Hand-over after the visit to the forest and pipeline patrol company. They build and repair their own field equipment and want an unmanned helium airship for fire watch, inspection and radio relay. They need four a year. Their mechanics will service it with hand tools and trade spares.

What they need:
- Carry 150 kg of sensors up to 2,000 m, and hover level over a spot with that load.
- Hold position in a 10 m/s wind. Flights last three hours.
- Live in a shelter with 25 m of length and 10.5 m of clear width and height.
- Weigh no more than 300 kg without gas, fuel and payload. Their flying permit stops there.
- Sensor frames are up to 600 by 300 mm and bolt down with M6 screws on a 50 mm grid. They need 24 V at 20 A, and one camera needs a clear 120 mm opening to look straight down.
- Moor to their existing mast. Its jaws close on a neck of 22 mm diameter, 12 mm long, behind a 30 mm head. The mast pulls with up to 800 N.
- Land without a runway, touching down at up to 0.6 m/s.
- Ground crew work beside it. Propeller tips must be guarded, and the guard must stand a 50 N push. One action from outside must stop the engines.
- If the radio link is lost, it must come down by itself, even with the main supply dead. The hull must never burst when power fails.
- It works outdoors in rain, frost and summer heat.

**Design reasoning**

**How much gas, and what shape**

I budget 237 kg for the empty ship. With 150 kg of payload and 18 kg of petrol that makes 405 kg. Helium lifts about 1.055 kg/m³ at sea level and 0.865 kg/m³ at 2,000 m, so I need 405 / 0.865 = 468 m³. The hull gets 472 m³.

At 6.52 m across, that volume is 21.9 m long. A slimmer hull of 4.5:1 would have less drag, but it would be about 26.6 m long and the shelter ends at 25 m. A rigid frame is out as well: at 2,000 m the budget leaves only 3 kg of spare lift. So gas pressure holds the shape. The helium relief lifts at about 850 Pa, which puts 850 × 3.26 = 2,770 N/m of hoop tension into the skin. On 0.4 mm coated fabric that is 7 MPa.

The gas grows by about 18% of the hull's volume on the way to 2,000 m, or 85 m³. Air-filled ballonets must give up that room. One central ballonet would do for volume, but not for trim. The payload tray hangs 4.9 m ahead of the centre of lift and the fuel 4.5 m, so a full load pulls the nose down by about 815 kg m. I therefore use two ballonets, 95 m³ aft and 29 m³ forward. The aft one, full, takes away 100 kg of lift 6.5 m behind the centre and gives back 650 kg m. The gondola's forward place is a trade-off that I pay for in the hover.

**Thrust that points up**

My parts list adds up to 272 kg, not 237. With the aft ballonet full, the loaded ship is then 272 + 150 + 18 − 398 = 42 kg heavy. Fixed propellers cannot carry that at standstill, so they tilt, from 60° down to 120° up. Tilted up, they carry the 42 kg with 410 N at 4.1 m ahead of the centre. That adds 170 kg m and closes the trim.

Each 1 m propeller should pull about 350 N from 11 kW at 3,000 rpm. In a 10 m/s wind I expect 0.5 × 1.2 × 10² × 60.6 × 0.05 = 180 N of drag. Together with the hover that is 450 of 700 N, or about 11.3 kW. Three hours need 34 kWh. Batteries at 0.2 kWh/kg would weigh 170 kg, more than the payload. Petrol at 0.4 kg/kWh weighs 14 kg, and the tank holds 25 litres.

Engines out on the tilting arms would have to run standing on end, with fuel and cables crossing the joint. I keep both inboard on one deck. A ribbed belt on pulleys of 60 and 138 mm drives a 20 mm shaft inside each tilt tube, and a bevel pair turns the corner. Nothing electric tilts, so no cable has to flex at the joint.

The tilt tube is 60 by 3 mm. Thrust acts 707 mm outboard of the outer bearing block: 350 × 707 / 7,290 mm³ = 34 MPa. The blocks are screwed through the deck to a box girder under it, and the whole deck sits on six rubber mounts, so belts and shafts keep their alignment while the engines shake.

The two shafts turn opposite ways, so their torques on the tilting part cancel. With one engine stopped, 36 N m remains. The worm gearmotor gives 18 × 6 = 108 N m through the 20:120 gears, and it holds without power. A bar ties both tubes together, so one motor tilts both.

**Steering**

Four fins in a cross reach 9.4 m from tip to tip. Each control surface has 2.29 m² and a mean chord of 0.89 m. At 14 m/s and full throw, with a hinge coefficient of 0.3, it needs 118 × 2.29 × 0.89 × 0.3 = 72 N m. A 60 N m servo directly on the hinge falls short. Through arms of 37 and 55 mm it gives 89 N m.

The horn is also the innermost hinge's lug. Only that hinge locates the surface lengthwise; the other two float by 3 mm, so a warm surface cannot bind. A 50 mm tube carries the twist through the ribs. Wires brace each fin to the hull.

**The gondola, the mast and the ground**

The gondola is a welded frame of aluminium tube, mostly 20 mm square, under 0.6 mm sheet. It hangs by eight M8 bolts from webbing on the belly, and eight cables inside the hull carry load up to the crown. Stainless sheet screens off the engine bay, with gaps where the belts, tie rods and deck pass, and each engine draws its cooling air from outside.

At the nose, twelve tubes spread the mast's pull over the skin. The leg has a spring (56 J) and a damper (96 J) in 80 mm of stroke. I take 600 kg at the wheel: 0.5 × 600 × 0.6² = 108 J.

**Four ships a year**

That volume pays for no casting or moulding tools. The hull's two end caps are stretched over a dome. All other fabric is cut flat, and the hull's panels are welded onto tapes behind the seams; small rings have four panels and large ones eight, to suit the cutting table. Sheet parts are laser-cut and folded, which asks for constant thickness and simple bends. Ribs are laser-cut plywood. Frame tubes are sawn and TIG welded. Gearbox housings are milled, and hubs and flanges turned. Only the nose cone is spun. Engines, propellers, servos, bevel gears, valve actuator, fans, battery and autopilot are bought, as are the rolling bearings and shaft seals.

**When power or the link goes**

Three spring-loaded lids relieve fore air, aft air and helium, in that order, at about 400, 470 and 850 Pa, with no power. The termination receiver has its own battery and antenna and opens the helium valve when its link is lost. A button on the rear panel drops the ignition, tilt and servo relays and the main contactor. Pressure control stays on.

**Building and servicing**

Valves and fans go onto their hull panels first, and the ballonets into the open hull before it is closed. Nose and fins follow. The gondola is built up on its own, brought under the hull and bolted on; its side and end panels go on last. Cables run along the belly to the tail. A zip lets a rigger into the hull, but only once air has replaced the helium, which would suffocate him; flaps in the fins reach the servos, and both ends of a tilt tube unscrew to change a bush. The engines slide 30 mm to tension the belts.

**Check against the brief**

- 150 kg to 2,000 m: to be tested. By calculation it works only with forward speed and with the propellers carrying the ship's excess weight. The aft ballonet is nearly empty up there, and the elevators hold the trim from about 14 m/s.
- Level hover with full load: balanced by calculation near the ground, to be tested; missed at 2,000 m. The trim fades on the way up. The gondola must move aft, over the zip's present place, until the full load balances with both ballonets empty; the fore ballonet must grow until the two balance on 95 m³ of air between them, and the aft one needs a valve that opens on command, or the springs would empty the fore one first. How far, how much, where the zip goes, and what ballast a light load then needs, has to be worked out.
- 10 m/s wind and three hours: estimates, to be tested.
- Shelter: met, at 22.07 m over the mooring pin, 9.4 m wide and 9.46 m high.
- 300 kg: 272 kg as drawn, though that is 15% over my own budget; not yet shown for the ship to be released. The longer hull brings it to about 277 kg, which leaves 23 kg for the grilles, larger fore ballonet and air valve, and for the shackles, turnbuckles and cable ties that the model leaves out. Their weights have to be added up.
- Sensor frames: met. The tray is 430 by 800 mm with M6 holes on a 50 mm grid, behind a 410 mm wide door.
- 24 V at 20 A: the current is met, on a 25 A fuse. With the ship's own 28 A that makes 48 A, and the generators give 2 × 800 / 28 = 57 A. While they run, the socket carries 28 V; the company must say whether its sensors take that, or the socket needs a 24 V converter.
- Downward view: met. The hole is 140 mm. The wheel sweeps 115 mm round the leg, so the leg stands 70 + 115 = 185 mm ahead of the hole's centre; 50 mm closer, the wheel could trail under the hole's front. The floor slopes by 7° when the hull is level, which still leaves 129 mm straight down through tray and floor.
- Mast: neck and head met, at 22 by 12 mm and 30 mm. The glued joints are to be pull-tested at 800 N.
- Touchdown: open. The leg takes 152 J against 108 J plus 410 N × 0.08 m = 33 J for the ship's excess weight, if the ship comes in about 2° nose down. That is 8% in hand on a guessed 600 kg. The true mass at the wheel, with the air that moves along, must be calculated; above 660 kg the leg needs a stronger damper. In level flight the lower fin's rubber fenders hang 0.24 m below the wheel and touch first; that is to be tested, after the fin's load has been calculated and the leg's length matched to the gondola's new place.
- Guard: missed in part. The tips are ringed, and the push is to be tested. 50 N on one strut alone gives 63 MPa in the strut. In an 8 mm plate it would give 50 × 505 / 211 mm³ = 120 MPa beside the slot's inner end. That is too much for metal softened by welding, unless the ring shares the push among the struts. I don't rely on that: the plate is 12 mm thick, for 120 × (8/12)² = 53 MPa. The disc stays open in front. Wire grilles must cover it front and rear, bowed out to clear the blades even under that push, since these sweep about 55 mm deep and the ring is 16 mm thick; what thrust they cost has to be measured.
- Outside stop: met. One push on the rear panel's button opens the relay that feeds both ignitions.
- Link loss and hull pressure: provided for, to be tested. First I must work out how far the pressure passes 850 Pa in the fastest climb, and how fast the ship sinks with the valve open.
- Rain, frost and heat: to be tested.
- Hand tools and trade spares: met for bearings (6004, HK 2020), seals (20 × 36 × 7), belts (8PK1155) and metric screws.

One more weak spot: a single engine gives 350 N, less than the 410 N that the full-load hover takes. If one stops there, the ship sinks. The hull must be 1 m longer at its widest: 33.4 m³ × 1.055 = 35 kg of lift, less about 5 kg of skin, cuts the hover to about 115 N, plus 10 N for each kilogram that the other changes add. At 23.07 m it still fits the shelter, but the gondola's move must make up for the propellers' lost trim.

The model that follows shows none of this yet. I hold its release for the grilles, longer hull, larger fore ballonet, aft air valve, the leg's new length, and the new places of gondola and zip.

design.py (build123d, millimetres) builds the pieces and their assembly, and ends with product, the parts list, where each made piece names the folder of its shop programs. Its other words: bodies: what moves as one, the first standing still; joins: how the copies of a body hold; joints: a tree, each at 0 in the pose drawn; stops: copies that meet at the end of a range; loops: pins that close a linkage; couples: gears, screws, belts and cables; springs: their two ends; cables: drawn only; order: each copy with the way it comes from, and how far; show: about six seconds of the product at work; stands: false if it is held, hung or bolted down; carries: the load of its use; yearly: how many are made in a year; spec: the ratings, loads, sizes and flows of such a product; drives: what moves each axis; tools: tool points with their payload; balances: it walks, flies, swims or balances. Part 1 of 6:

FILE: design.py
"""Unmanned non-rigid airship, 22 m. The hull's axis runs along +y from the tail; +x is starboard."""

import math
from bisect import bisect
from collections import namedtuple
from functools import cache

from build123d import *


# ---------------------------------------------------------------- hull
FIN_TIP, FENDER_H = 4700, 60  # the fenders under the lower fin
AXIS_Z = FIN_TIP + FENDER_H
WIDEST = 12250  # the middle body is the same fore and aft of this station
HULL_R = 3260
MIDDLE_BODY = [(700, HULL_R), (2100, 3205), (3500, 3095), (4850, 2920), (6200, 2660)]  # from WIDEST, radius
AFTERBODY = [(190, 365), (1000, 865), (1750, 1240), (2700, 1655), (3760, 2040), (4900, 2390)]  # y, radius
FOREBODY = [(19000, 2495), (19500, 2315), (19950, 2110), (20350, 1900), (20700, 1685), (21050, 1420), (21380, 1100), (21670, 720), (21755, 560), (21845, 300)]
STATIONS = [*AFTERBODY, *[(WIDEST - d, r) for d, r in MIDDLE_BODY[::-1]], *[(WIDEST + d, r) for d, r in MIDDLE_BODY], *FOREBODY]
CENTRE_RING = len(AFTERBODY) + len(MIDDLE_BODY) - 1
NOSE_Y = 21880
SKIN = 0.4  # polyurethane-coated fabric, 200 g/m2
TAPE_W, TAPE_T, CLOTH_DENSITY = 30, 0.3, 0.0005  # a tape is welded behind each butt seam; g/mm3
TAPE_METRES = {"Tail": 22, "Middle": 84, "Nose": 19, "Aft ballonet": 31, "Fore ballonet": 17}  # in a quarter of each
LIGHT_SKIN, BALLONET_SKIN = 0.3, 0.2  # fin covers and ballonets
QUARTER_R = 1900  # rings up to this radius have four panels, larger ones eight, to suit the cutting table
BALLONET_SEAMS = {"Aft": 5350, "Fore": 19890}  # each diaphragm mirrors the hull beyond its seam, so that it can lie back on it
ZIP, ZIP_SLOT = (50, 960, 3), (12, 900)  # the riggers' way into the hull
CURTAIN_EYES, CURTAIN_DEPTH, CURTAIN_SCALLOP = (15000, 15900, 16800, 17700), 750, 220
BELLY_CURTAIN_DEPTH, CURTAIN_EYE_D, CURTAIN_TIP, DOUBLER_LENGTH = 420, 12, 35, 160
FOOT_LENGTH, FOOT_LEG, CROWN_FEET_Y, BELLY_FEET_Y = 600, 30, (15400, 16110, 16740, 17430), (16110, 16740)  # they lap curtain and skin
PATCH_Y, PATCH_D, PATCH_T = (4300, 5400), 200, 1  # anchors of the fins' wires
FILL_ANGLE, FILL_HOLE_D, FILL_LENGTH = 81, 40, 330  # from the crown

# ---------------------------------------------------------------- nose
CONE_SLOPE, CONE_FLAT_R, CONE_T, CHAFE_W, CHAFE_T = 25, 50, 0.8, 50, 3
BATTENS, BATTEN_D, BATTEN_WALL, BATTEN_BEND_R = 12, 20, 1, 60
BATTEN_LAP, BATTEN_BOLT, BATTEN_END_Y = 260, 220, 20750
BATTEN_BELTS_Y, BATTEN_BELT_WIDTH, BATTEN_BELT_FOOT = (20880, 21520), 100, 35
NOSE_PLATE_D, NOSE_PLATE_T, MOORING_THREAD, MOORING_RELIEF, MOORING_NECK = 98, 4, 25, 5, (26, 38)

# ---------------------------------------------------------------- valve ports
HELIUM_PORTS_Y, AIR_PORTS_Y, AIR_PORT_ANGLE = (WIDEST + 350, WIDEST - 350), (4170, 20150), 12  # the skin has the same curve at all four air ports
PORT_HOLE_D, PORT_FLANGE_D, PORT_PCD, PORT_SCREWS = 206, 270, 240, 8
GASKET_T, GASKET_SQUEEZE, PORT_FLANGE_T, CLAMP_RING_T, SEAL_WASHER_T = 1.5, 0.3, 2, 5, 1
PORT_FACE = GASKET_T - GASKET_SQUEEZE + PORT_FLANGE_T
NECK_D, NECK_WALL, NECK_IN, NECK_OUT, NECK_LEAD_D, NECK_LEAD_Z = 200, 2, 30, 20, 6.5, 12
GRID_T, GRID_HOLE_D, ACTUATOR_HOLES, FAN_HOLES, FAN_D, FAN_DEPTH = 3, 14, 28, 162, 172, 51
LID_D, LID_T, SEAL_T, SEAL_SQUEEZE = 216, 2, 4, 1.2
LID_Z = NECK_OUT + SEAL_T - SEAL_SQUEEZE
GRID_Z = -NECK_IN - GRID_T
HELIUM_STROKE, RELIEF_STROKE = 40, 30
GUIDE_FLANGE, GUIDE_BORE, FLAP_T, FLAP_BAR_T = 3, 8.2, 1, 2
Coil = namedtuple("Coil", "wire outer coils free fitted")
RELIEF_FITTED, GUARD_STRAP = 60, (120, 95, 40)
# They lift at about 850, 470 and 400 Pa: air leaves the fore ballonet first, and helium goes only when both are empty.
RELIEF_COILS = {"Helium": Coil(1.3, 15.5, 14, 98, RELIEF_FITTED), "Aft": Coil(1.2, 15.5, 14, 98, RELIEF_FITTED), "Fore": Coil(1.2, 15.5, 14, 93, RELIEF_FITTED)}

# ---------------------------------------------------------------- fins; y from the tail, z from the hull's axis
FIN_HALF = 80
FIN_LEADING = ((6800, 2805), (5650, FIN_TIP))
RUDDER_ROOT = 2120
RUDDER_TRAILING = ((2720, RUDDER_ROOT), (3025, FIN_TIP))
HINGE_Y, HINGE_GAP, RUDDER_TRAVEL = 3760, 35, 30
NOSE_ANGLE, WEDGE_ANGLE = 17, 9.5
LEADING_TUBE_D, TRAILING_TUBE_D, EDGE_TUBE_WALL = 25, 10, 1
ROOT_T, ROOT_HALF, ROOT_SPAN, LACING_PITCH = 1.5, 100, (3785, 6840), 150
ROOT_WINDOWS_Y = [*range(4000, 4800, 180), *range(5180, 5950, 180)]
SPAR_T, SPAR_FLANGE, SPAR_BEND_R = 1, 30, 1.5
SPAR_SPLICE_Z = 3250  # the spars along a hinge are folded in two lengths and butt welded
MAIN_SPAR_Y, MAIN_SPAR_D, MAIN_SPAR_WALL, COVER_SEAM_Y = 5000, 50, 1.2, 5060
HINGES_Z, LUG_T, LUG_BORE, LUG_SCREWS, HINGE_PLAY, HINGE_BUSH_FLANGE, CLIP_GROOVE = (2571, 3402, 4152), 10, 12, (-22, 22), 0.1, 2, 0.8
FIN_LUG_Z, RUDDER_LUG_Z = -HINGE_BUSH_FLANGE - LUG_T, HINGE_BUSH_FLANGE + HINGE_PLAY  # from a hinge's level
HINGE_FLOATS = (0, 3, 3)  # only the lowest hinge locates the surface along its axis; the other pins are clipped in its lugs and float in the fin's
HORN_R, ARM_Z, HORN_SCREWS, BALL_WIDTH, ROD_END_REACH = 55, HINGES_Z[0] + RUDDER_LUG_Z, (-68, -34, 34, 68), 12, 36  # the horn is the lowest hinge's lug
ARM_R, ARM_ENDS, SERVO_SHAFT_D, SERVO_SQUARE = 37, (20, 11), 28, 20  # the linkage gears the servo down 1.5:1, and 1.9:1 at full throw
TORQUE_TUBE_D, TORQUE_TUBE_WALL, TORQUE_TUBE_BACK = 50, 1, 65  # behind the spar's web, through every rib
ANGLE_T, ANGLE_RISE, ANGLE_HOLE, LUG_ANGLE_LEG, HORN_ANGLE_LEG = 2, 19, 11, 45, 105  # angles tie that hinge to its ribs and to the torque tube
RIB_T, SERVO_RIB_T = 4, 9
HINGE_RIBS = [z - RIB_T // 2 for z in HINGES_Z[1:]]  # a rib backs each hinge
FIN_RIBS, RUDDER_RIBS = (2980, *HINGE_RIBS), (ARM_Z + LUG_T / 2 - ANGLE_HOLE - RIB_T, *HINGE_RIBS)
SERVO_X, SERVO_Y, SERVO_SCREWS = HORN_R - ARM_R, 4154, [(x, y) for x in (-25, 25) for y in (-46, 62)]
SERVO_Z = HINGES_Z[0] + FIN_LUG_Z + LUG_T / 2 - ANGLE_HOLE - SERVO_RIB_T
PUSHROD_D, PUSHROD_LENGTH, PUSHROD_THREAD, PUSHROD_RELIEF = 12, 350, 24, (6.2, 3)
HATCH, HATCH_AT, HATCH_LAP = (400, 300), (4100, 2550), 20
ANCHOR_Z, ANCHOR_T, ANCHOR_FOOT, ANCHOR_EYE, ANCHOR_EAR, ANCHOR_SLOT = 4300, 3, (50, 70), 95, 12, (44, 5)
FENDER_LENGTH, FENDERS_Y = 150, (3880, MAIN_SPAR_Y)
FIN_LEAD_Z = 2110
INNER_HALF = FIN_HALF - LIGHT_SKIN

# ---------------------------------------------------------------- gondola; y and z along and square to the belly
GONDOLA_RING = CENTRE_RING + 3
SIDE_X, LEAN = 335, 5.5  # middle of a side frame at the belly, and its lean
REAR_Y, REAR_RAKE, FRONT_Y, FRONT_RAKE = -1430, 6, 1350, 33
TOP_RAIL, BOTTOM_RAIL, FLOOR_Z = -75, -1020, -1027
PANEL_T, PANEL_GAP = 0.6, 30
PADS_Y, PAD_CLEAR = {"Aft": (-1400, -740), "Fore": (740, 1290)}, 2  # foam on the top rails bears on the belly, and keeps all metal off it
TUBE, DEEP_TUBE, TUBE_WALL, TUBE_R = 20, 40, 1.5, 2
POSTS_Y, TOP_BEAMS_Y, END_BEAMS = (-1100, -720, -440, 100, 600), (-720, 100, 600), (-120, -975)
DIAGONALS = {"Aft diagonal": (-1075, -745), "Middle diagonal": (-415, 75), "Fore diagonal": (575, 175)}  # top y, bottom y
FIREWALL_T, ROOF_Z, ROOF_LIP, BULKHEAD_Y, BULKHEAD_SCREWS_Z = 0.4, -400, 20, POSTS_Y[1], {"Upper": (-450, -700), "Lower": (-820, -970)}  # the engine bay
DECK_GAP, BELT_WINDOW, BELT_RUN_Z, TIE_CLEAR_D = 4, (96, 20), 58, 16  # room in the bulkhead for what moves with the deck
ROOF_LEADS = {"generator": (213, 0), "engine": (85, 0), "fuel": (135, -70)}  # glands, outboard and forward from a crankshaft's axis
INLET_D, INLET_X, DUCT_WALL, DUCT_LAP, GRILLE_SLOTS, GRILLE_PITCH = 130, (236, 256), 2, 12, 9, 13  # each engine's fan draws its air from outside
DOOR_HALF, DOOR_Z, DOOR_LAP, DOOR_SCREWS = 205, (-930, -430), 25, (2, 3)  # in the front panel, for the payload
NECK_AT, NECK_THREAD = (-170, -125), 40  # the filler to starboard and the master switch to port
VIEW_Y, VIEW_D, DRAINS_X, DRAINS_Y, DRAIN_D = 35, 140, 200, (-1235, -675), 10  # in the floor: the payload's view, and drains
FLOOR_BEAMS_Y, TRAY_BEAMS_Y, BEAM_BOLT_X, FLOOR_SCREW_X = (-1260, -700), (-60, 400), 215, 170
TOP_SCREWS_Y, BOTTOM_SCREWS_Y, END_SCREWS_X = (-1300, -650, -510, 350, 1150), (-1220, -650, -510, 20, 560), (-190, 0, 190)
PILOT_D, SLEEVES, SLEEVE_WALL = 2.8, {6: 10, 8: 12}, 1.5  # a bolt's sleeve keeps a tube or lug from being crushed
LUGS_Y, LUG_PIN, LUG_INSIDE, LUG_SHEET = (-600, -200, 200, 600), -37, 54, 2.5
TAB_WIDTH, TAB_T, TAB_FOOT = 50, 1.5, 55
SHELF_Z, SHELF_T, SHELF_Y, SHELF_HALF, SHELF_LIP = -400, 1.5, (-460, 830), 270, 25
TANK, TANK_Y, TANK_STRAPS, BATTERY, BATTERY_Y = (300, 420, 220), -170, (-120, 120), (260, 170, 110), 720
STRAP_WIDTH, STRAP_T, STRAP_FOOT, STRAP_BOLT = 30, 1.5, 32, 19
BOX, BOX_Y, BOX_T, BOX_LIP, BOX_FEET = (340, 300, 80), 350, 1.5, 20, (300, 250)
HARNESS_SLOT, BOX_SLOT = (120, 36), (90, 30)
Bobbin = namedtuple("Bobbin", "d high stud tapped")
MOUNT, DECK_MOUNT = Bobbin(30, 30, 12, 14), Bobbin(40, 20, 16, 11)  # rubber mounts, M8
DISTRIBUTOR, DISTRIBUTOR_Y, DISTRIBUTOR_SCREWS = (180, 60, 50), 125, 140
TRAY, TRAY_GRID, TRAY_WINDOW_D = (430, 800, 6), 50, 25  # payload face: M6 on a 50 mm grid
LEG_CAP_T, AXLE_SLEEVE_D = 4, 16
LEG_Y, LEG_BOLTS, LEG_FLANGE, LEG_LENGTH, LEG_OUT, LEG_STROKE = 220, 80, 10, 260, 90, 80
LEG_D, LEG_BORE, LEG_GUIDE, PISTON_D, PISTON_HEAD, SPRING_SEAT_T = 46, 40, 44, 25, 20, 10
LEG_BUSH_D, LEG_BUSH_FLANGE, DAMPER_D, DAMPER_ROD, DAMPER_STUD = 32, 4, 22, 8, 9
LEG_COIL = Coil(5, 38, 16, 210, LEG_LENGTH - LEG_GUIDE - PISTON_HEAD - SPRING_SEAT_T)
WHEEL_D, WHEEL_HUB, TRAIL, AXLE_DROP = 160, 48, 35, 105
CHEEK_T, CROWN_T, CROWN_Y = 3, 6, (-40, 25)
BEACON_Y, ALTIMETER_Y, LIGHT_AT, SOCKET_D = 610, -450, (850, -300), 16.5
PITOT_AT, ANTENNA_AT, STOP_AT, HARNESS_Z, VENTS_Z = (120, -350), (-120, -350), (150, -300), -75, -700  # across and down the end panels

# ---------------------------------------------------------------- drive; x outboard, y and z from the tilt axis
TILT_Y, TILT_Z, TILT_RANGE = -580, -610, (-60, 120)
HUB_X, PROP_R, PROP_Y, GUARD_R = 950, 500, 122, 560
GUARD_D, GUARD_WALL = 16, 1
STRUT_D, STRUT_WALL, STRUT_BEND_R, STRUT_START, STRUT_FLAT, GUARD_PLATE_T = 20, 1.5, 60, 55, 10, 12
TILT_TUBE_D, TILT_TUBE_WALL, TILT_TUBE_X = 60, 3, (88, 890)
SPIGOT_D, SPIGOT_PLAY, HUB_SPIGOT, FLANGE_SPIGOT, TUBE_SCREWS_X = 54.5, 0.05, 62, 110, (124, 830)
DECK_DROP, DECK_T, DECK_Y, DECK_HALF = 135, 4, (-600, 220), 248
PILLOWS_X, PILLOW_T, PILLOW_BORE, PILLOW_SCREWS, TILT_BUSH_FLANGE = (92.2, 218), 25, 68, 56, 4
GIRDER, GIRDER_WALL, GIRDER_R, GIRDER_ACCESS_D = (80, 40), 4, 4.5, 14  # it takes the outriggers' bending and twist
TIE_Z, TIE_LENGTH, TIE_BOSS, TIE_THREAD, TIE_ENGAGED = -50, 450, 65, 20, 15  # M10 rods set the belts' tension
BUSH_PIN_LENGTH = 10
SHAFT_D, SHAFT_START, PIN_D, PIN_HOLE = 20, 12, 6, 5.98
NEEDLE_D, NEEDLE_SEAT, NEEDLE_W = 26, 25.98, 20  # bearing HK 2020; the cross shaft floats in three, and a 6004 locates it at its gear
SHAFT_CLIP, BORE_CLIP = (19, 1.3, 1.2), (44.5, 1.85, 1.75)  # DIN 471 20 and DIN 472 42: groove, its width, thickness
Key = namedtuple("Key", "width length floor roof")  # DIN 6885 A; floor and roof of its way, from the axis
PULLEY_KEY, GEAR_KEY, HUB_KEY = Key(6, 32, 6.5, 12.8), Key(6, 20, 6.5, 12.8), Key(4, 22, 6.7, 10.9)
BEARING_D, BEARING_SEAT, BEARING_W, SHOULDER_D, BEARING_NOSE_D = 42, 41.98, 12, 36, 26  # bearing 6004 in an N7 seat
WHEEL_X, WHEEL_T, WHEEL_PILOT, WHEEL_PCD, WHEEL_SCREWS = 60, 15, 50, 70, 6
MODULE, WHEEL_TEETH, PINION_TEETH, BACKLASH = 2, 120, 20, 0.15
BRIDGE_R, BRIDGE_D, BRIDGE_ANGLE = 95, 28, -30
MOTOR_X, MOTOR_SHAFT_D, MOTOR_SCREWS, BRACKET_T, BRACKET_HALF, PINION_PIN_X = PILLOWS_X[0], 14, 48, 10, 36, 83
BRACKET_SCREWS = [(-28, -68), (28, -68), (0, -122)]  # the play in their holes sets the backlash
PULLEY_D, ENGINE_PULLEY_D, PULLEY_X, PULLEY_W, PULLEY_KEY_X, SET_SCREW_X = 138, 60, 10, 32, 40, 50
PULLEY_HUB_D, PULLEY_END, PULLEY_WINDOWS, PULLEY_WINDOW_D, PULLEY_WINDOW_PCD = 42, 58, 6, 32, 86
BELT_RIBS, RIB_PITCH, GROOVE_DEPTH, GROOVE_ANGLE, GROOVE_ROOT, BELT_T = 8, 3.56, 3.2, 40, 0.6, 2.5  # belt section PK
ENGINE_Y, ENGINE_SLIDE, ENGINE_FEET = -420, 30, [(x, y) for x in (95, 205) for y in (-55, 55)]
SILENCER_Y, SILENCER_FEET, TAILPIPE_D, TAILPIPE_OUT = -270, 60, 90, 120
CASE_IN, CASE_HALF, CASE_END, CASE_BORE, CASE_PCD, CASE_PILOT, CASE_FLANGE_D = 50, 45, 55, 66, 78, 8, 88
TUBE_FLANGE_T, COVER_T, LIP_SEAL_W, TUBE_SEAL_X = 10, 18, 7, 872  # lip seals 20 x 36 x 7
O_RING, O_RING_GROOVE, OIL_PLUGS_Z, OIL_PLUG_THREAD = (63, 2), (62.8, 2.5), {"Breather": 0, "Drain plug": 38}, (10, 1, 8)
BEVEL_FACE, BEVEL_SEAT, BEVEL_KEY, BEVEL_BACK, SHIM_T = 18, 26, 39, 52, 0.5  # from the apex; shims set the mesh
PROP_SEAT_Y, PROP_HUB_D, PROP_FLANGE_T, PROP_HUB_T, PROP_PLATE_T, PROP_PILOT_T = 104, 40, 12, 36, 4, 10
TAPER, TAPER_Y, HUB_KEY_Y, END_THREAD = 0.1, (75, 110), 92, 22  # a screw draws the hub onto a 1:10 cone
PROP_PCD, PROP_BOLTS, PROP_PILOT, PROP_FLANGE_D = 75, 6, 25.4, 95  # propeller flange: 6 x M8 on 75, pilot 25.4
PINION_Y = MODULE * (WHEEL_TEETH + PINION_TEETH) / 2

# ---------------------------------------------------------------- avionics; places in the box
BOARD_T, STANDOFF_H, BOARD_INSET = 1.6, 8, 5
POWER_BOARD, POWER_AT, PRESSURE_BOARD, PRESSURE_AT = (200, 130), (-30, 70), (110, 80), (-75, -70)
FUSE_POSTS = [(-52, -20), (-52, 20), (30, -13), (30, 20)]  # under the power board's fuses
SURFACES = ["upper rudder", "starboard elevator", "lower rudder", "port elevator"]
POWER_PLUGS = {**{name: (26 * (k - 3), -55) for k, name in enumerate([*SURFACES, "port engine", "starboard engine", "tilt"])},
               **{name: (26 * (k - 3), 55) for k, name in enumerate(["feed", "aft fan", "fore fan", "pressure", "avionics", "altimeter", "lights"])},
               "stop button": (91, 22), "termination": (91, -4), "contactor": (28, 3)}
PRESSURE_PLUGS = {"supply": (28, 31), "vent": (0, 31), "helium valve": (18, -31), "gas sensor": (-8, -22), "air sensor": (-34, -22)}
UNITS = {"Autopilot": ((90, 60, 30), (35, -40)), "Radio modem": ((70, 50, 22), (30, -105)),
         "Satellite receiver": ((50, 50, 18), (120, -40)), "Termination receiver": ((70, 90, 30), (118, 50))}
UNIT_SCREWS = 30

PITCH = {3: 0.5, 4: 0.7, 5: 0.8, 6: 1, 8: 1.25, 10: 1.5, 12: 1.75, 16: 2}
M10_THREAD = 22
CLEAR = {3: 3.4, 4: 4.5, 5: 5.5, 6: 6.6, 8: 9, 10: 11, 12: 12.5, 16: 17}
UP = (Align.CENTER, Align.CENTER, Align.MIN)
DOWN = (Align.CENTER, Align.CENTER, Align.MAX)
SIDES = (1, -1)  # starboard, port


# ================================================================ helpers
def sin(a):
    return math.sin(math.radians(a))


def cos(a):
    return math.cos(math.radians(a))


def tan(a):
    return math.tan(math.radians(a))


def polar(r, a):
    return Vector(r * cos(a), r * sin(a))


def bearing_of(a, b):
    run = Vector(b) - Vector(a)
    return math.degrees(math.atan2(run.Y, run.X))


def crossing(a, angle_a, b, angle_b):
    """Where the line through a meets the line through b."""
    gap = Vector(b) - Vector(a)
    return Vector(a) + polar((gap.X * sin(angle_b) - gap.Y * cos(angle_b)) / sin(angle_b - angle_a), angle_a)


def point(frame, x=0, y=0, z=0):
    return (frame * Pos(x, y, z)).position


def way(frame, x=0, y=0, z=0):
    return point(frame, x, y, z) - frame.position


def ring_of(count, pcd, start=0):
    return [Rot(0, 0, start + 360 * k / count) * Pos(pcd / 2, 0) for k in range(count)]


def pair(x):
    return -x, x


def corners(x, y):
    return [(i * x / 2, j * y / 2) for i in (-1, 1) for j in (-1, 1)]


FLIP = Rot(180, 0, 0)
ALONG_X, ALONG_Y = Rot(0, 90, 0), Rot(-90, 0, 0)

# A sheet's middle line on a plane: a run is a flat length, or a bend (angle to the left, inside radius).
Fold = namedtuple("Fold", "plane start heading runs thickness")


def fold_line(fold, side=0):
    """The points of each run, on the left face (1), in the middle (0) or on the right face (-1)."""
    at, heading, off, runs = Vector(fold.start), fold.heading, side * fold.thickness / 2, []
    for run in fold.runs:
        if isinstance(run, tuple):
            angle, radius = run[0], math.copysign(run[1] + fold.thickness / 2, run[0])
            centre = at + polar(radius, heading + 90)
            runs.append([centre + polar(radius - off, heading - 90 + angle * k / 2) for k in range(3)])
            heading += angle
            at = centre + polar(radius, heading - 90)
        else:
            runs.append([at + polar(run * k, heading) + polar(off, heading + 90) for k in range(2)])
            at += polar(run, heading)
    return runs


def outline_of(runs, plane):
    with BuildSketch(plane) as sketch:
        with BuildLine():
            for run in runs:
                ThreePointArc(*run) if len(run) == 3 else Line(*run)
        make_face()
    return sketch.sketch


def folded(fold):
    """The sheet's section."""
    left, right = fold_line(fold, 1), fold_line(fold, -1)
    return outline_of([*left, *right, (left[0][0], right[0][0]), (left[-1][-1], right[-1][-1])], fold.plane)


def channel(plane, width, leg, thickness, radius, lip=0):
    """A U that opens toward +y of the plane, its outside on y = 0; with a lip, a hat."""
    bend = radius + thickness
    wall, flat = leg - bend * (2 if lip else 1), lip - radius
    runs = [wall, (90, radius), width - 2 * bend, (90, radius), wall]
    if lip:
        return Fold(plane, (-width / 2 - lip, leg - thickness / 2), 0, [flat, (-90, radius), *runs, (-90, radius), flat], thickness)
    return Fold(plane, ((thickness - width) / 2, leg), -90, runs, thickness)


def half_section(outside, bore=(), start=0, edge=0.5):
    """Half the section of a turned piece along z, from steps (diameter, length) or tapers (from, to, length), with its corners broken."""
    def line(steps):
        z, points = start, []
        for *sizes, length in steps:
            points += [(sizes[0] / 2, z), (sizes[-1] / 2, z + length)]
            z += length
        return points
    outer = line(outside)
    inner = line(bore) or [(0, start), (0, outer[-1][1])]
    loop = [Vector(p) for p in outer + inner[::-1]]
    loop = [p for p, q in zip(loop, loop[1:] + loop[:1]) if (p - q).length > 1e-6]
    points = []
    for before, at, after in zip(loop[-1:] + loop, loop, loop[1:] + loop[:1]):
        a, b = at - before, after - at
        size = min(edge, a.length / 3, b.length / 3)
        square = a.normalized().cross(b.normalized()).Z > 0.99
        points += [at - a.normalized() * size, at + b.normalized() * size] if square and at.X and edge else [at]
    with BuildSketch(Plane.XZ) as sketch:
        Polygon(*points, align=None)
    return sketch.sketch


@cache
def tapped(d, depth):
    """A blind tapped hole down from z = 0, with the tap drill's room and point under the thread."""
    core = round(d - PITCH[d] + 0.01, 1)
    with BuildPart() as hole:
        revolve(half_section([(0, core, 0.3 * core), (core, 3 * PITCH[d]), (d, depth)], start=-depth - 3 * PITCH[d] - 0.3 * core, edge=0))
    return hole.part


@cache
def lead_in(d):
    """The chamfer at the mouth of a bore that runs down from z = 0."""
    with BuildPart() as mouth:
        Cone(d / 2 - 0.5, d / 2 + 0.5, 1, align=DOWN)
    return mouth.part


@cache
def make_disc(d, t, bore=0):
    with BuildPart() as disc:
        Cylinder(d / 2, t, align=UP)
        if bore:
            Hole(bore / 2)
    return disc.part


def make_spring(coil):
    return make_disc(coil.outer, coil.fitted, coil.outer - 2 * coil.wire)


# ================================================================ standard parts
SOCKET_HEADS = {3: (5.5, 2.5), 4: (7, 3), 5: (8.5, 4), 6: (10, 5), 8: (13, 6), 10: (16, 8), 12: (18, 10)}  # diameter, key
BUTTON_HEADS = {4: (7.6, 2.2, 2.5), 5: (9.5, 2.75, 3), 6: (10.5, 3.3, 4), 8: (14, 4.4, 5), 10: (17.5, 5.5, 6)}  # diameter, height, key
LOCK_NUTS = {4: (7, 3.2, 5), 5: (8, 4.7, 6.2), 6: (10, 5.2, 7), 8: (13, 6.8, 9.2), 10: (16, 8.4, 11.4), 12: (18, 10.8, 14.4), 16: (24, 14.8, 19.6)}  # flats, hexagon, height
THIN_NUTS = {8: (13, 4, 4), 10: (16, 5, 5), 16: (24, 8, 8)}


@cache
def make_screw(d, length, button=False):
    """ISO 4762, or ISO 7380 with a button head."""
    head, high, key = BUTTON_HEADS[d] if button else (SOCKET_HEADS[d][0], d, SOCKET_HEADS[d][1])
    crown = [(head, 0.15 * high), (head, 0.9 * head, 0.25 * high), (0.9 * head, 0.42 * head, 0.6 * high)] if button else [(head, 0.9 * high), (head, 0.9 * head, 0.1 * high)]
    with BuildPart() as screw:
        revolve(half_section([(d - 1, d, 0.5), (d, length - 0.5), *crown], start=-length, edge=0))
        with BuildSketch(Plane.XY.offset(high)):
            RegularPolygon(key / 2, 6, major_radius=False)
        extrude(amount=-0.55 * high, mode=Mode.SUBTRACT)
    return screw.part


@cache
def make_tapping_screw():
    with BuildPart() as screw:
        revolve(half_section([(0.7, 3.5, 2.8), (3.5, 6.7), (6.6, 1.7), (6.6, 4.5, 1.2)], start=-9.5, edge=0))
        with Locations((0, 0, 2.9)):
            Box(3.6, 0.8, 3, mode=Mode.SUBTRACT)
            Box(0.8, 3.6, 3, mode=Mode.SUBTRACT)
    return screw.part


@cache
def make_nut(d, thin=False):
    """ISO 7040 with a nylon insert, or ISO 4035."""
    flats, hexagon, high = (THIN_NUTS if thin else LOCK_NUTS)[d]
    with BuildPart() as nut:
        with BuildSketch():
            RegularPolygon(flats / 2, 6, major_radius=False)
        extrude(amount=hexagon)
        Cylinder(0.43 * flats, high, align=UP)
        Hole(d / 2)
    return nut.part


ARM_WASHER_D, ARM_WASHER_T, END_WASHER_D, END_WASHER_T = 24, 2, 23, 4


def make_arm_washer():
    """ISO 7093 M8."""
    return make_disc(ARM_WASHER_D, ARM_WASHER_T, 8.4)


def make_end_washer():
    """DIN 6340 M8: thick enough to bridge a hub's bore."""
    return make_disc(END_WASHER_D, END_WASHER_T, 8.4)


@cache
def make_dowel(d, length):
    with BuildPart() as dowel:
        Cylinder(d / 2, length, align=UP)
        chamfer(dowel.edges().filter_by(GeomType.CIRCLE), 0.1 * d)
    return dowel.part


@cache
def make_bearing_ring(d, bore):
    with BuildPart() as ring:
        revolve(half_section([(d, BEARING_W)], [(bore, BEARING_W)]))
    return ring.part


@cache
def make_clip():
    """DIN 6799 6."""
    with BuildPart() as clip:
        with BuildSketch():
            Circle(6)
            Circle(3, mode=Mode.SUBTRACT)
            Rectangle(8, 5.2, align=(Align.MIN, Align.CENTER), mode=Mode.SUBTRACT)
        extrude(amount=0.7)
    return clip.part


@cache
def make_clinch_nut():
    """Self-clinching, M5."""
    with BuildPart() as nut:
        revolve(half_section([(6.4, 0.9), (8.7, 2)], [(5, 2.9)], start=-0.9, edge=0))
    return nut.part


@cache
def make_rubber_mount(size):
    """A bobbin, tapped M8 below, with an M8 stud above."""
    waist = size.high / 2 - 3
    with BuildPart() as mount:
        revolve(half_section([(size.d, 3), (size.d, size.d - 4, waist), (size.d - 4, size.d, waist), (size.d, 3), (8, size.stud)], [(8, size.tapped), (0, size.high + size.stud - size.tapped)], edge=0))
    return mount.part


@cache
def make_gland():
    """M16 x 1.5."""
    with BuildPart() as gland:
        revolve(half_section([(16, 8), (15.2, 5.5), (21.2, 14.5), (21.2, 15.2, 5)], [(8.5, 33)], start=-8, edge=0))
        with BuildSketch():
            RegularPolygon(9.5, 6, major_radius=False)
            Circle(7, mode=Mode.SUBTRACT)
        extrude(amount=3.5)
    return gland.part


@cache
def make_set_screw():
    """ISO 4026 M6 x 8."""
    with BuildPart() as screw:
        revolve(half_section([(4.8, 6, 0.6), (6, 7.4)], start=-8, edge=0))
        with BuildSketch():
            RegularPolygon(1.5, 6, major_radius=False)
        extrude(amount=-3, mode=Mode.SUBTRACT)
    return screw.part


@cache
def make_key(key):
    """It lies on +x of a shaft along z."""
    with BuildPart() as part:
        with BuildSketch(Plane.YZ.offset(key.floor)):
            SlotOverall(key.length, key.width, rotation=90)
        extrude(amount=key.width)
    return part.part


@cache
def make_circlip(outside, bore, thickness):
    with BuildPart() as clip:
        add(make_disc(outside, thickness, bore))
        Box(outside, 3, 2 * thickness, align=(Align.MIN, Align.CENTER, Align.MIN), mode=Mode.SUBTRACT)
    return clip.part


@cache
def make_o_ring():
    with BuildPart() as ring:
        Torus(sum(O_RING) / 2, O_RING[1] / 2)
    return ring.part


@cache
def make_lip_seal():
    """Its lip points to +z, toward the oil."""
    with BuildPart() as seal:
        revolve(half_section([(SHOULDER_D, LIP_SEAL_W)], [(SHAFT_D + 2, 3), (SHAFT_D + 2, SHAFT_D - 0.2, 2.5), (SHAFT_D - 0.2, SHAFT_D + 2, 1.5)], edge=0))
        with Locations((0, 0, 2)):
            add(make_disc(SHOULDER_D - 4, LIP_SEAL_W, SHAFT_D + 6), mode=Mode.SUBTRACT)
    return seal.part


@cache
def make_end_cap():
    with BuildPart() as cap:
        revolve(half_section([(SHOULDER_D, LIP_SEAL_W)], [(SHOULDER_D - 4, LIP_SEAL_W - 2), (0, 2)], edge=0))
    return cap.part


@cache
def make_oil_plug(high):
    d, _, length = OIL_PLUG_THREAD
    with BuildPart() as plug:
        revolve(half_section([(d, length), (14, high)], start=-length))
        with BuildSketch(Plane.XY.offset(high)):
            RegularPolygon(2.5, 6, major_radius=False)
        extrude(amount=-4, mode=Mode.SUBTRACT)
    return plug.part


# ================================================================ envelope
HULL = Pos(0, 0, AXIS_Z)
RINGS = range(len(STATIONS) - 1)
SHARED_RINGS = range(CENTRE_RING + 1, CENTRE_RING + len(MIDDLE_BODY))  # these take the panels of the rings aft, turned round


def ring_at(y):
    return bisect([s[0] for s in STATIONS], y) - 1


def slope(ring):
    return bearing_of(*STATIONS[ring:ring + 2])


def hull_radius(y, lift=0):
    """The radius at y of the hull's outside, or of the surface that lies lift above it."""
    ring = ring_at(y)
    return STATIONS[ring][1] + (y - STATIONS[ring][0]) * tan(slope(ring)) + lift / cos(slope(ring))


def round_hull(angle):
    """Turned about the hull's axis from the crown, toward starboard."""
    return HULL * Rot(0, angle, 0)


def on_meridian(y):
    return Pos(0, y, hull_radius(y)) * Rot(slope(ring_at(y)), 0, 0)


def on_hull(y, angle):
    """On the skin, z outward."""
    return round_hull(angle) * on_meridian(y)


def panels_between(aft, fore):
    return 4 if max(aft[1], fore[1]) <= QUARTER_R else 8


def panels_in(ring):
    return panels_between(*STATIONS[ring:ring + 2])


def panel_places(ring):
    turned = Rot(0, 0, 180) if ring in SHARED_RINGS else Pos()
    return [round_hull(360 * k / panels_in(ring)) * Pos(0, STATIONS[ring + (ring in SHARED_RINGS)][0]) * turned for k in range(panels_in(ring))]


def cone_panel(aft, fore, skin):
    """Cut flat, a panel lies on the cone between two stations; y runs from its aft seam."""
    count, inward = panels_between(aft, fore), polar(skin, bearing_of(aft, fore) - 90)
    start, end = Vector(0, aft[1]), Vector(fore[0] - aft[0], fore[1])
    with BuildPart() as panel:
        with BuildSketch(Plane.YZ.rotated((0, -180 / count, 0))):
            Polygon(start, start + inward, end + inward, end, align=None)
        revolve(axis=Axis.Y, revolution_arc=360 / count)
    return panel.part


@cache
def make_hull_panel(ring):
    """The gas rounds the slight knuckles between the rings."""
    return cone_panel(*STATIONS[ring:ring + 2], SKIN)


def on_centre_panel(y, angle=0):
    return Rot(0, angle, 0) * Pos(0, y - STATIONS[CENTRE_RING][0], HULL_R)


AIR_PORT_R = hull_radius(AIR_PORTS_Y[0]) / cos(slope(ring_at(AIR_PORTS_Y[0])))
HELIUM_PORTS = [on_hull(y, 0) for y in HELIUM_PORTS_Y]
AIR_RELIEFS, FANS = [[on_hull(y, 180 + side * AIR_PORT_ANGLE) * Rot(0, 0, 180 * k) for k, y in enumerate(AIR_PORTS_Y)] for side in SIDES]


def port_screws(skin_r, lift=0):
    """Square to the skin round a port."""
    return [Pos(0, p.position.Y, -skin_r) * Rot(0, math.degrees(p.position.X / skin_r), 0) * Pos(0, 0, skin_r + lift) for p in ring_of(PORT_SCREWS, PORT_PCD, 180 / PORT_SCREWS)]


def port_holes(ports, skin_r):
    """Each hole's place and diameter."""
    return [hole for port in ports for hole in [(port, PORT_HOLE_D), *[(port * screw, CLEAR[5]) for screw in port_screws(skin_r)]]]


def air_port_holes(y):
    """On the belly panel of the ring at y."""
    ports = [Rot(0, side * AIR_PORT_ANGLE, 0) * Pos(0, -STATIONS[ring_at(y)][0]) * on_meridian(y) for side in SIDES]
    return port_holes(ports, AIR_PORT_R)


def port_panel(ring, holes):
    with BuildPart() as panel:
        add(make_hull_panel(ring))
        for place, d in holes:
            with Locations(place):
                Cylinder(d / 2, 20, mode=Mode.SUBTRACT)
    return panel.part


def make_crown_panel():
    return port_panel(CENTRE_RING, port_holes(map(on_centre_panel, HELIUM_PORTS_Y), HULL_R))


def make_air_port_panel(y):
    return port_panel(ring_at(y), air_port_holes(y))


def make_belly_panel():
    with BuildPart() as panel:
        add(make_hull_panel(CENTRE_RING))
        with BuildSketch(on_centre_panel(WIDEST)):
            SlotOverall(*ZIP_SLOT[::-1], rotation=90)
        extrude(amount=10, both=True, mode=Mode.SUBTRACT)
    return panel.part


def make_access_zip():
    with BuildPart() as strip:
        extrude(folded(wrap(HULL_R, 0, ZIP[2], ZIP[0])), ZIP[1] / 2, both=True)
    return strip.part


@cache
def make_flank_panel():
    with BuildPart() as panel:
        add(make_hull_panel(CENTRE_RING))
        with Locations(on_centre_panel(WIDEST, FILL_ANGLE - 90)):
            Cylinder(FILL_HOLE_D / 2, 20, mode=Mode.SUBTRACT)
    return panel.part


TAIL_DOME, NOSE_DOME = (STATIONS[0][1], STATIONS[0][0]), (STATIONS[-1][1], NOSE_Y - STATIONS[-1][0])  # rim radius, height


def dome_radius(rim, high):
    return (rim ** 2 + high ** 2) / (2 * high)


def end_cap(rim, high):
    radius = dome_radius(rim, high)
    with BuildPart() as cap:
        with BuildSketch(Plane.XZ):
            with Locations((0, high - radius)):
                Circle(radius)
                Circle(radius - SKIN, mode=Mode.SUBTRACT)
            Rectangle(radius, radius, align=Align.MIN, mode=Mode.INTERSECT)
        revolve()
    return cap.part


def make_tail_cap():
    return end_cap(*TAIL_DOME)


def make_nose_cap():
    return end_cap(*NOSE_DOME)


def inside_skin(y):
    return y, hull_radius(y, -SKIN)


@cache
def ballonet_stations(end):
    """From aft to fore; drawn full of air."""
    seam = BALLONET_SEAMS[end]
    lying_back = AFTERBODY if end == "Aft" else [FOREBODY[k] for k in (4, 6, 9)]
    return sorted([inside_skin(seam), *[(2 * seam - y, r) for y, r in lying_back]])


def ballonet_ring(end, ring):
    return ballonet_stations(end)[ring:ring + 2]


@cache
def make_ballonet_panel(end, ring):
    return cone_panel(*ballonet_ring(end, ring), BALLONET_SKIN)


BALLONET_TIPS = {"Aft": ballonet_stations("Aft")[-1], "Fore": ballonet_stations("Fore")[0]}


def make_ballonet_tip(end):
    return make_disc(2 * BALLONET_TIPS[end][1] - 1, BALLONET_SKIN)


def beside(line, lift):
    """The line that runs lift to the left of this one."""
    legs = [(Vector(a), Vector(b), bearing_of(a, b)) for a, b in zip(line, line[1:])]
    shifted = [(a + polar(lift, angle + 90), angle) for a, _, angle in legs]
    return [shifted[0][0], *[crossing(*a, *b) for a, b in zip(shifted, shifted[1:])], legs[-1][1] + polar(lift, legs[-1][2] + 90)]


def seam_tapes(line, lifts, rings):
    """A quarter of the tapes that lie along a line (y, radius): each ring keeps a strip along its ends and along its panels' seams."""
    with BuildPart() as tapes:
        with BuildSketch(Plane.YZ):
            Polygon(*beside(line, lifts[0]), *beside(line, lifts[1])[::-1], align=None)
        revolve(axis=Axis.Y, revolution_arc=90)
        windows = []
        for aft, fore, count in rings:
            margin = math.degrees(TAPE_W / (aft[1] + fore[1]))
            ends = aft[0] + TAPE_W / 2 * cos(bearing_of(aft, fore)), fore[0] - TAPE_W / 2 * cos(bearing_of(aft, fore))
            window = Face(Wire.make_polygon([(0, y, r) for y, r in ((ends[0], 100), (ends[1], 100), (ends[1], HULL_R + 50), (ends[0], HULL_R + 50))]))
            windows += [Solid.revolve(Rot(0, (k - 0.5) * 360 / count + margin, 0) * window, 360 / count - 2 * margin, Axis.Y) for k in range(count // 4 + 1)]
        add(windows, mode=Mode.SUBTRACT)
    return tapes.part


def onto_cap(rim, high):
    """Half a tape's width inside an end cap's rim: how far from its tip, and the radius there."""
    radius = dome_radius(rim, high)
    angle = math.asin(rim / radius) - TAPE_W / 2 / radius
    return radius * (1 - math.cos(angle)), radius * math.sin(angle)


def on_skin(y):
    return y, hull_radius(y)


TAPE_ENDS = {"Tail": (onto_cap(*TAIL_DOME), on_skin(BALLONET_SEAMS["Aft"] - 2)),
             "Middle": (on_skin(BALLONET_SEAMS["Aft"] + TAPE_W + 2), on_skin(BALLONET_SEAMS["Fore"] - TAPE_W - 2)),
             "Nose": (on_skin(BALLONET_SEAMS["Fore"] + 2), (NOSE_Y - onto_cap(*NOSE_DOME)[0], onto_cap(*NOSE_DOME)[1]))}


@cache
def make_hull_tape(room):
    """On the skin's inside, in one of the hull's three rooms."""
    aft, fore = TAPE_ENDS[room]
    rings = [(*STATIONS[ring:ring + 2], panels_in(ring)) for ring in RINGS if STATIONS[ring + 1][0] > aft[0] and STATIONS[ring][0] < fore[0]]
    return seam_tapes([aft, *[station for station in STATIONS if aft[0] < station[0] < fore[0]], fore], (-SKIN, -SKIN - TAPE_T), rings)


@cache
def make_ballonet_tape(end):
    """On the diaphragm's gas side; at the rim it folds back and laps the skin."""
    line, (y, r), out = list(ballonet_stations(end)), BALLONET_TIPS[end], 1 if end == "Aft" else -1
    lap, seam = [inside_skin(BALLONET_SEAMS[end] + out * TAPE_W), (y, r - TAPE_W / 2)][::out], 0 if end == "Aft" else -1
    rings = line.copy()
    rings[seam] = tuple(Vector(line[seam]) + (Vector(line[seam + out]) - Vector(line[seam])).normalized() * TAPE_W)[:2]
    return seam_tapes([lap[0], *line, lap[1]], (0, BALLONET_SKIN), [(a, b, panels_between(a, b)) for a, b in zip(rings, rings[1:])])


LUG_X = SIDE_X + LUG_PIN * sin(LEAN)


def over_lugs(y, lift=0):
    """How far the skin lies above and below the axis in the plane of the gondola's lugs."""
    return math.sqrt(hull_radius(y, lift) ** 2 - LUG_X ** 2)


BELLY_LINE = [(y, -over_lugs(y)) for y, _ in STATIONS[GONDOLA_RING:GONDOLA_RING + 2]]
GONDOLA_TILT = bearing_of(*BELLY_LINE)
GONDOLA = HULL * Pos(0, *[(a + b) / 2 for a, b in zip(*BELLY_LINE)]) * Rot(GONDOLA_TILT, 0, 0)
TOP_EYES = [(y, over_lugs(y) - CURTAIN_DEPTH) for y in CURTAIN_EYES]
LOW_EYES = [(y, BELLY_CURTAIN_DEPTH - over_lugs(y)) for y in [point(GONDOLA, 0, lug).Y for lug in LUGS_Y]]


def curtain(eyes, up):
    """A scalloped cloth from the skin to its eyes."""
    ends = eyes[0][0] - 45, eyes[-1][0] + 45
    seam = [(y, up * over_lugs(y, -SKIN - TAPE_T)) for y in sorted([*ends, *[y for y, _ in STATIONS if ends[0] < y < ends[1]]])]
    tips = [[Vector(y + d, z - up * CURTAIN_TIP) for d in (-30, 30)] for y, z in eyes]
    with BuildPart() as cloth:
        with BuildSketch(Plane.YZ):
            with BuildLine():
                Polyline(tips[0][0], *seam, tips[-1][1])
                for tip in tips:
                    Line(*tip)
                for a, b in zip(tips, tips[1:]):
                    SagittaArc(a[1], b[0], up * min(CURTAIN_SCALLOP, (b[0] - a[1]).length / 3))
            make_face()
            with Locations(*eyes):
                Circle(CURTAIN_EYE_D / 2, mode=Mode.SUBTRACT)
        extrude(amount=SKIN / 2, both=True)
    return cloth.part


@cache
def make_crown_curtain():
    return curtain(TOP_EYES, 1)


@cache
def make_belly_curtain():
    return curtain(LOW_EYES, -1)


FOOT_OPEN = math.degrees(math.asin(LUG_X / hull_radius(GONDOLA.position.Y)))
FOOT_FOLD = Fold(Plane.XZ, (-SKIN / 2, -FOOT_LEG - 2 * cos(FOOT_OPEN) / (1 + sin(FOOT_OPEN)) - SKIN * cos(FOOT_OPEN) / (1 + sin(FOOT_OPEN))), 90, [FOOT_LEG, (90 - FOOT_OPEN, 2), FOOT_LEG], SKIN)


@cache
def make_curtain_foot():
    """The corner between curtain and skin runs along y."""
    with BuildPart() as foot:
        extrude(folded(FOOT_FOLD), FOOT_LENGTH / 2, both=True)
    return foot.part


def foot_place(side, y, up):
    """On a curtain's inboard face, against the crown (1) or the belly (-1)."""
    aft, fore = [Vector(side * (LUG_X - SKIN / 2), y + d, up * over_lugs(y + d, -SKIN)) for d in pair(FOOT_LENGTH / 2)]
    return HULL * Location(Plane((aft + fore) / 2, x_dir=(side, 0, 0), z_dir=Vector(up, 0, 0).cross(fore - aft)))


@cache
def make_curtain_doubler():
    """Webbing that spreads an eye's load into the cloth."""
    with BuildPart() as doubler:
        with BuildSketch(Plane.YZ):
            with Locations((0, DOUBLER_LENGTH / 2 - CURTAIN_TIP)):
                Rectangle(TAB_WIDTH, DOUBLER_LENGTH)
            Circle(CURTAIN_EYE_D / 2, mode=Mode.SUBTRACT)
        extrude(amount=TAB_T / 2, both=True)
    return doubler.part


def wrap(radius, lift, thickness, width):
    """A sheet rolled to lie lift above a skin of that radius, which touches the origin."""
    half = math.degrees(width / 2 / radius) * 1.05
    return Fold(Plane.XZ, polar(radius + lift + thickness / 2, 90 + half) - Vector(0, radius), half, [(-2 * half, radius + lift)], thickness)


PATCH_FOLD = wrap(hull_radius(PATCH_Y[1]) / cos(slope(ring_at(PATCH_Y[1]))), 0, PATCH_T, PATCH_D)


@cache
def make_wire_patch():
    with BuildPart() as patch:
        extrude(folded(PATCH_FOLD), PATCH_D, both=True)
        Cylinder(PATCH_D / 2, 20, mode=Mode.INTERSECT)
    return patch.part


@cache
def make_fill_elbow():
    """A weld flange with a check valve, an elbow and a hose tail that hangs along +x."""
    with BuildPart() as elbow:
        Cylinder(45, 4, align=UP)
        Cylinder(32, 80, align=UP)
        with Locations(Pos(0, 0, 48) * ALONG_X):
            Cylinder(27, FILL_LENGTH - 70, align=UP)
            with Locations((0, 0, FILL_LENGTH - 70)):
                Cylinder(31, 40, align=UP)
            Cylinder(FILL_HOLE_D / 2 - 2, FILL_LENGTH - 40, align=UP, mode=Mode.SUBTRACT)
        with Locations(Pos(0, 0, 20) * ALONG_Y):  # pressure tap
            Cylinder(3, 50, align=UP)
        Cylinder(FILL_HOLE_D / 2, 72, align=UP, mode=Mode.SUBTRACT)
    return elbow.part


def loop_fold(drop, loop, foot, thickness, skin_r):
    """Webbing that leaves a skin of that radius toward -z, goes round a bolt or tube and comes back."""
    heel = 2
    middle = loop + thickness + heel + foot / 2
    lean = math.degrees(middle / skin_r)
    leg, turn = drop - heel - thickness + middle * (middle - foot) / 2 / skin_r, (lean - 90, heel)
    runs = [foot, turn, leg, (180, loop), leg, turn, foot]
    trial = fold_line(Fold(Plane.XZ, (0, 0), -lean, runs, thickness))
    return Fold(Plane.XZ, Vector(0, -drop) - (trial[3][0] + trial[3][2]) / 2, -lean, runs, thickness)


TAB_DROP = -LUG_PIN * cos(LEAN) * over_lugs(GONDOLA.position.Y) / hull_radius(GONDOLA.position.Y)
TAB_FOLD = loop_fold(TAB_DROP, SLEEVES[8] / 2 + 0.1, TAB_FOOT, TAB_T, hull_radius(GONDOLA.position.Y))
BATTEN_BELT_FOLD = loop_fold(BATTEN_D / 2 + 0.05, BATTEN_D / 2 + 0.05, BATTEN_BELT_FOOT, PATCH_T, hull_radius(BATTEN_END_Y))


@cache
def make_loop_tab():
    with BuildPart() as tab:
        extrude(folded(TAB_FOLD), TAB_WIDTH / 2, both=True)
    return tab.part


@cache
def make_batten_belt():
    with BuildPart() as belt:
        extrude(folded(BATTEN_BELT_FOLD), BATTEN_BELT_WIDTH / 2, both=True)
    return belt.part


def tab_place(side, y):
    bolt = point(side_frame(side), 0, y, LUG_PIN) - HULL.position
    angle = math.degrees(math.atan2(bolt.X, bolt.Z))
    return round_hull(angle) * Pos(0, bolt.Y, math.hypot(bolt.X, bolt.Z)) * Rot(slope(GONDOLA_RING), 0, 0) * Rot(0, 180, 0) * Pos(0, 0, TAB_DROP)


def side_frame(side):
    return GONDOLA * Pos(side * SIDE_X, 0, 0) * Rot(0, side * LEAN, 0)


# ================================================================ nose cone and battens
CONE_RIM = Vector(STATIONS[-2]) + polar(CHAFE_T, CONE_SLOPE)  # y, radius: the cone lies on a strip over this seam
CONE_DEPTH = (CONE_RIM.Y - CONE_FLAT_R) * tan(CONE_SLOPE)
CONE = HULL * Pos(0, CONE_RIM.X + CONE_DEPTH) * Rot(90, 0, 0)
CONE_MANDREL = [(0, 0), (CONE_FLAT_R, 0), (CONE_RIM.Y, CONE_DEPTH)]


def on_cone(k, lift):
    """At the bolt of batten k, z outward."""
    at = CONE_RIM + polar(BATTEN_BOLT, CONE_SLOPE - 90) + polar(lift, CONE_SLOPE)
    return round_hull(360 * k / BATTENS) * Pos(0, at.X, at.Y) * Rot(CONE_SLOPE - 90, 0, 0)


def make_nose_cone():
    rim = Vector(CONE_MANDREL[-1]) + polar(CONE_T, CONE_SLOPE - 90)
    with BuildPart() as cone:
        with BuildSketch(Plane.XZ):
            Polygon((0, -CONE_T), crossing((0, -CONE_T), 0, rim, CONE_SLOPE), rim, *CONE_MANDREL[::-1], align=None)
        revolve()
        Hole(CLEAR[16] / 2)
        with Locations(*[CONE.inverse() * on_cone(k, 0) for k in range(BATTENS)]):
            Cylinder(CLEAR[5] / 2, 10, mode=Mode.SUBTRACT)
    return cone.part

def make_chafe_strip():
    seam = Vector(STATIONS[-2])
    line = [seam - polar(CHAFE_W / 2, slope(RINGS[-2])), seam, seam + polar(CHAFE_W / 2, slope(RINGS[-1]))]
    with BuildPart() as strip:
        with BuildSketch(Plane.YZ):
            Polygon(*line, *beside(line, CHAFE_T)[::-1], align=None)
        revolve(axis=Axis.Y)
    return strip.part


def batten_path():
    """The corners of its centre line (y, radius), from the cone aft."""
    lift = BATTEN_D / 2 + 0.05
    lines = [(CONE_RIM + polar(CONE_T + BATTEN_D / 2, CONE_SLOPE), CONE_SLOPE - 90)]
    lines += [(Vector(STATIONS[ring]) + polar(lift, slope(ring) + 90), slope(ring)) for ring in RINGS[-3:ring_at(BATTEN_END_Y) - 1:-1]]
    return [lines[0][0] + polar(BATTEN_LAP, CONE_SLOPE - 90), *[crossing(*a, *b) for a, b in zip(lines, lines[1:])], Vector(BATTEN_END_Y, hull_radius(BATTEN_END_Y, lift))]


def bent_tube(path, d, wall, radius):
    with BuildPart() as tube:
        with BuildLine() as line:
            FilletPolyline(*path, radius=radius)
        with BuildSketch(Plane(path[0], z_dir=Vector(path[1]) - Vector(path[0]))):
            Circle(d / 2)
            Circle(d / 2 - wall, mode=Mode.SUBTRACT)
        sweep(path=line.wire())
    return tube.part


@cache
def make_batten():
    with BuildPart() as batten:
        add(bent_tube([(0, p.X, p.Y) for p in batten_path()], BATTEN_D, BATTEN_WALL, BATTEN_BEND_R))
        with Locations(HULL.inverse() * on_cone(0, 0)):
            Cylinder(CLEAR[5] / 2, 3 * BATTEN_D, mode=Mode.SUBTRACT)
    return batten.part


def make_mooring_pin():
    """The mast's jaws close behind its head."""
    with BuildPart() as pin:
        shank = [(13, 16, 1.5), (16, MOORING_THREAD - 1.5), (13, MOORING_RELIEF - 2), (CLEAR[16] - 0.1, 2)]
        head = [(59, 60, 0.5), (60, 5), (60, 59, 0.5), (30, MOORING_NECK[0] - 6), (22, MOORING_NECK[1] - MOORING_NECK[0]), (30, 10), (30, 10, 25)]
        revolve(half_section(shank + head, start=-MOORING_THREAD - MOORING_RELIEF, edge=0))
    return pin.part


def make_nose_plate():
    return make_disc(NOSE_PLATE_D, NOSE_PLATE_T, CLEAR[16])


# ================================================================ helium valve, relief valves and ballonet fans
PORTS = [*HELIUM_PORTS, *AIR_RELIEFS, *FANS]
HELIUM, RELIEFS, VALVES, AIR_PORTS = PORTS[0], PORTS[1:4], PORTS[:4], PORTS[2:]
PORT_RADII = [HULL_R] * len(HELIUM_PORTS) + [AIR_PORT_R] * len(AIR_PORTS)
RELIEF_SEAT_Z = GRID_Z - GUIDE_FLANGE - RELIEF_FITTED


def gasket_fold(skin_r):
    return wrap(skin_r, 0, GASKET_T, PORT_FLANGE_D)


def port_flange_fold(skin_r):
    return wrap(skin_r, GASKET_T - GASKET_SQUEEZE, PORT_FLANGE_T, PORT_FLANGE_D)


def clamp_ring_fold(skin_r):
    return wrap(skin_r, -SKIN - CLAMP_RING_T, CLAMP_RING_T, PORT_FLANGE_D)


def port_ring(fold, skin_r, bore, holes):
    with BuildPart() as ring:
        extrude(folded(fold(skin_r)), PORT_FLANGE_D, both=True)
        Cylinder(PORT_FLANGE_D / 2, 40, mode=Mode.INTERSECT)
        Cylinder(bore / 2, 40, mode=Mode.SUBTRACT)
        with Locations(*port_screws(skin_r)):
            Cylinder(holes / 2, 40, mode=Mode.SUBTRACT)
    return ring.part


@cache
def make_port_gasket(skin_r):
    return port_ring(gasket_fold, skin_r, PORT_HOLE_D, CLEAR[5])


@cache
def make_port_flange(skin_r):
    return port_ring(port_flange_fold, skin_r, NECK_D + 0.3, CLEAR[5])


@cache
def make_clamp_ring(skin_r):
    """It is bonded to the skin's inside, and stays there when its port comes off."""
    return port_ring(clamp_ring_fold, skin_r, PORT_HOLE_D, 5)


@cache
def make_port_neck():
    with BuildPart() as neck:
        with Locations((0, 0, -NECK_IN)):
            add(make_disc(NECK_D, NECK_IN + NECK_OUT, NECK_D - 2 * NECK_WALL))
        with Locations(Pos(0, 0, NECK_LEAD_Z) * ALONG_Y):  # for a lead or a pressure tube, potted
            Cylinder(NECK_LEAD_D / 2, NECK_D, align=UP, mode=Mode.SUBTRACT)
    return neck.part


@cache
def make_port_grid():
    with BuildPart() as grid:
        Cylinder(NECK_D / 2, GRID_T, align=UP)
        with BuildSketch() as windows:
            Circle(88)
            Circle(28, mode=Mode.SUBTRACT)
            Rectangle(NECK_D, 20, mode=Mode.SUBTRACT)
            Rectangle(20, NECK_D, mode=Mode.SUBTRACT)
            fillet(windows.vertices(), 4)
        extrude(amount=GRID_T, mode=Mode.SUBTRACT)
        Hole(GRID_HOLE_D / 2)
        with Locations(*ring_of(2, ACTUATOR_HOLES), *ring_of(2, FAN_HOLES)):
            Hole(CLEAR[4] / 2)
    return grid.part


def make_seal_washer():
    """It seals a screw's hole under the head."""
    return make_disc(10, SEAL_WASHER_T, 5.3)


def make_valve_lid():
    return make_disc(LID_D, LID_T, CLEAR[5])


def make_valve_seal():
    return make_disc(LID_D - 4, SEAL_T, NECK_D - 16)


def make_actuator_case():
    with BuildPart() as case:
        revolve(half_section([(36, 60), (42, 80)], [(0, 50), (12.2, 90)], start=-140))
        with Locations(*ring_of(2, ACTUATOR_HOLES)):
            Cylinder(2, 10, align=DOWN, mode=Mode.SUBTRACT)
    return case.part


def make_actuator_rod():
    with BuildPart() as rod:
        revolve(half_section([(12, 135)], [(0, 123), (5, 12)], start=-135))
    return rod.part


@cache
def make_valve_guide():
    """Its sleeve stands inside the spring and stops the valve at full lift."""
    sleeve = RELIEF_FITTED - RELIEF_STROKE
    with BuildPart() as guide:
        revolve(half_section([(12, sleeve), (20, GUIDE_FLANGE), (GRID_HOLE_D + 0.05, 12)], [(GUIDE_BORE, sleeve + GUIDE_FLANGE + 12)], start=-sleeve - GUIDE_FLANGE))
    return guide.part


STEM_LENGTH, STEM_THREAD, STEM_TAP = 135, 20, 10


@cache
def make_valve_stem():
    with BuildPart() as stem:
        revolve(half_section([(8, STEM_LENGTH)], start=-STEM_LENGTH))
        add(tapped(5, STEM_TAP), mode=Mode.SUBTRACT)
    return stem.part


VALVE_GUARD_FOLD = channel(Plane.XZ, *GUARD_STRAP[:2], STRAP_T, 3, STRAP_FOOT)


@cache
def make_valve_guard():
    """It keeps the diaphragm off a relief valve's stem."""
    with BuildPart() as guard:
        extrude(folded(VALVE_GUARD_FOLD), GUARD_STRAP[2] / 2, both=True)
        with Locations(*ring_of(2, FAN_HOLES)):
            Hole(CLEAR[4] / 2)
    return guard.part


@cache
def make_fan_frame():
    with BuildPart() as frame:
        add(make_disc(FAN_D, FAN_DEPTH, 150))
        with Locations((0, 0, 45)):
            Cylinder(34, 6, align=UP)
            Box(160, 8, 6, align=UP)
            Box(8, 160, 6, align=UP)
        with Locations((0, 0, 15)):
            Cylinder(22, 30, align=UP)
        with Locations(*ring_of(2, FAN_HOLES)):
            Cylinder(2, 14, align=UP, mode=Mode.SUBTRACT)
            with Locations((0, 0, FAN_DEPTH)):
                Cylinder(2, 14, align=DOWN, mode=Mode.SUBTRACT)
    return frame.part


@cache
def make_fan_guard():
    with BuildPart() as guard:
        with BuildSketch():
            Circle(FAN_D / 2)
            with PolarLocations(0, 4, 45):
                for r in range(38, 75, 9):
                    SlotArc(Edge.make_circle(r, start_angle=400 / r - 45, end_angle=45 - 400 / r), 6.5, mode=Mode.SUBTRACT)
        extrude(amount=FLAP_BAR_T)
        with Locations(*ring_of(2, FAN_HOLES)):
            Hole(CLEAR[4] / 2)
    return guard.part
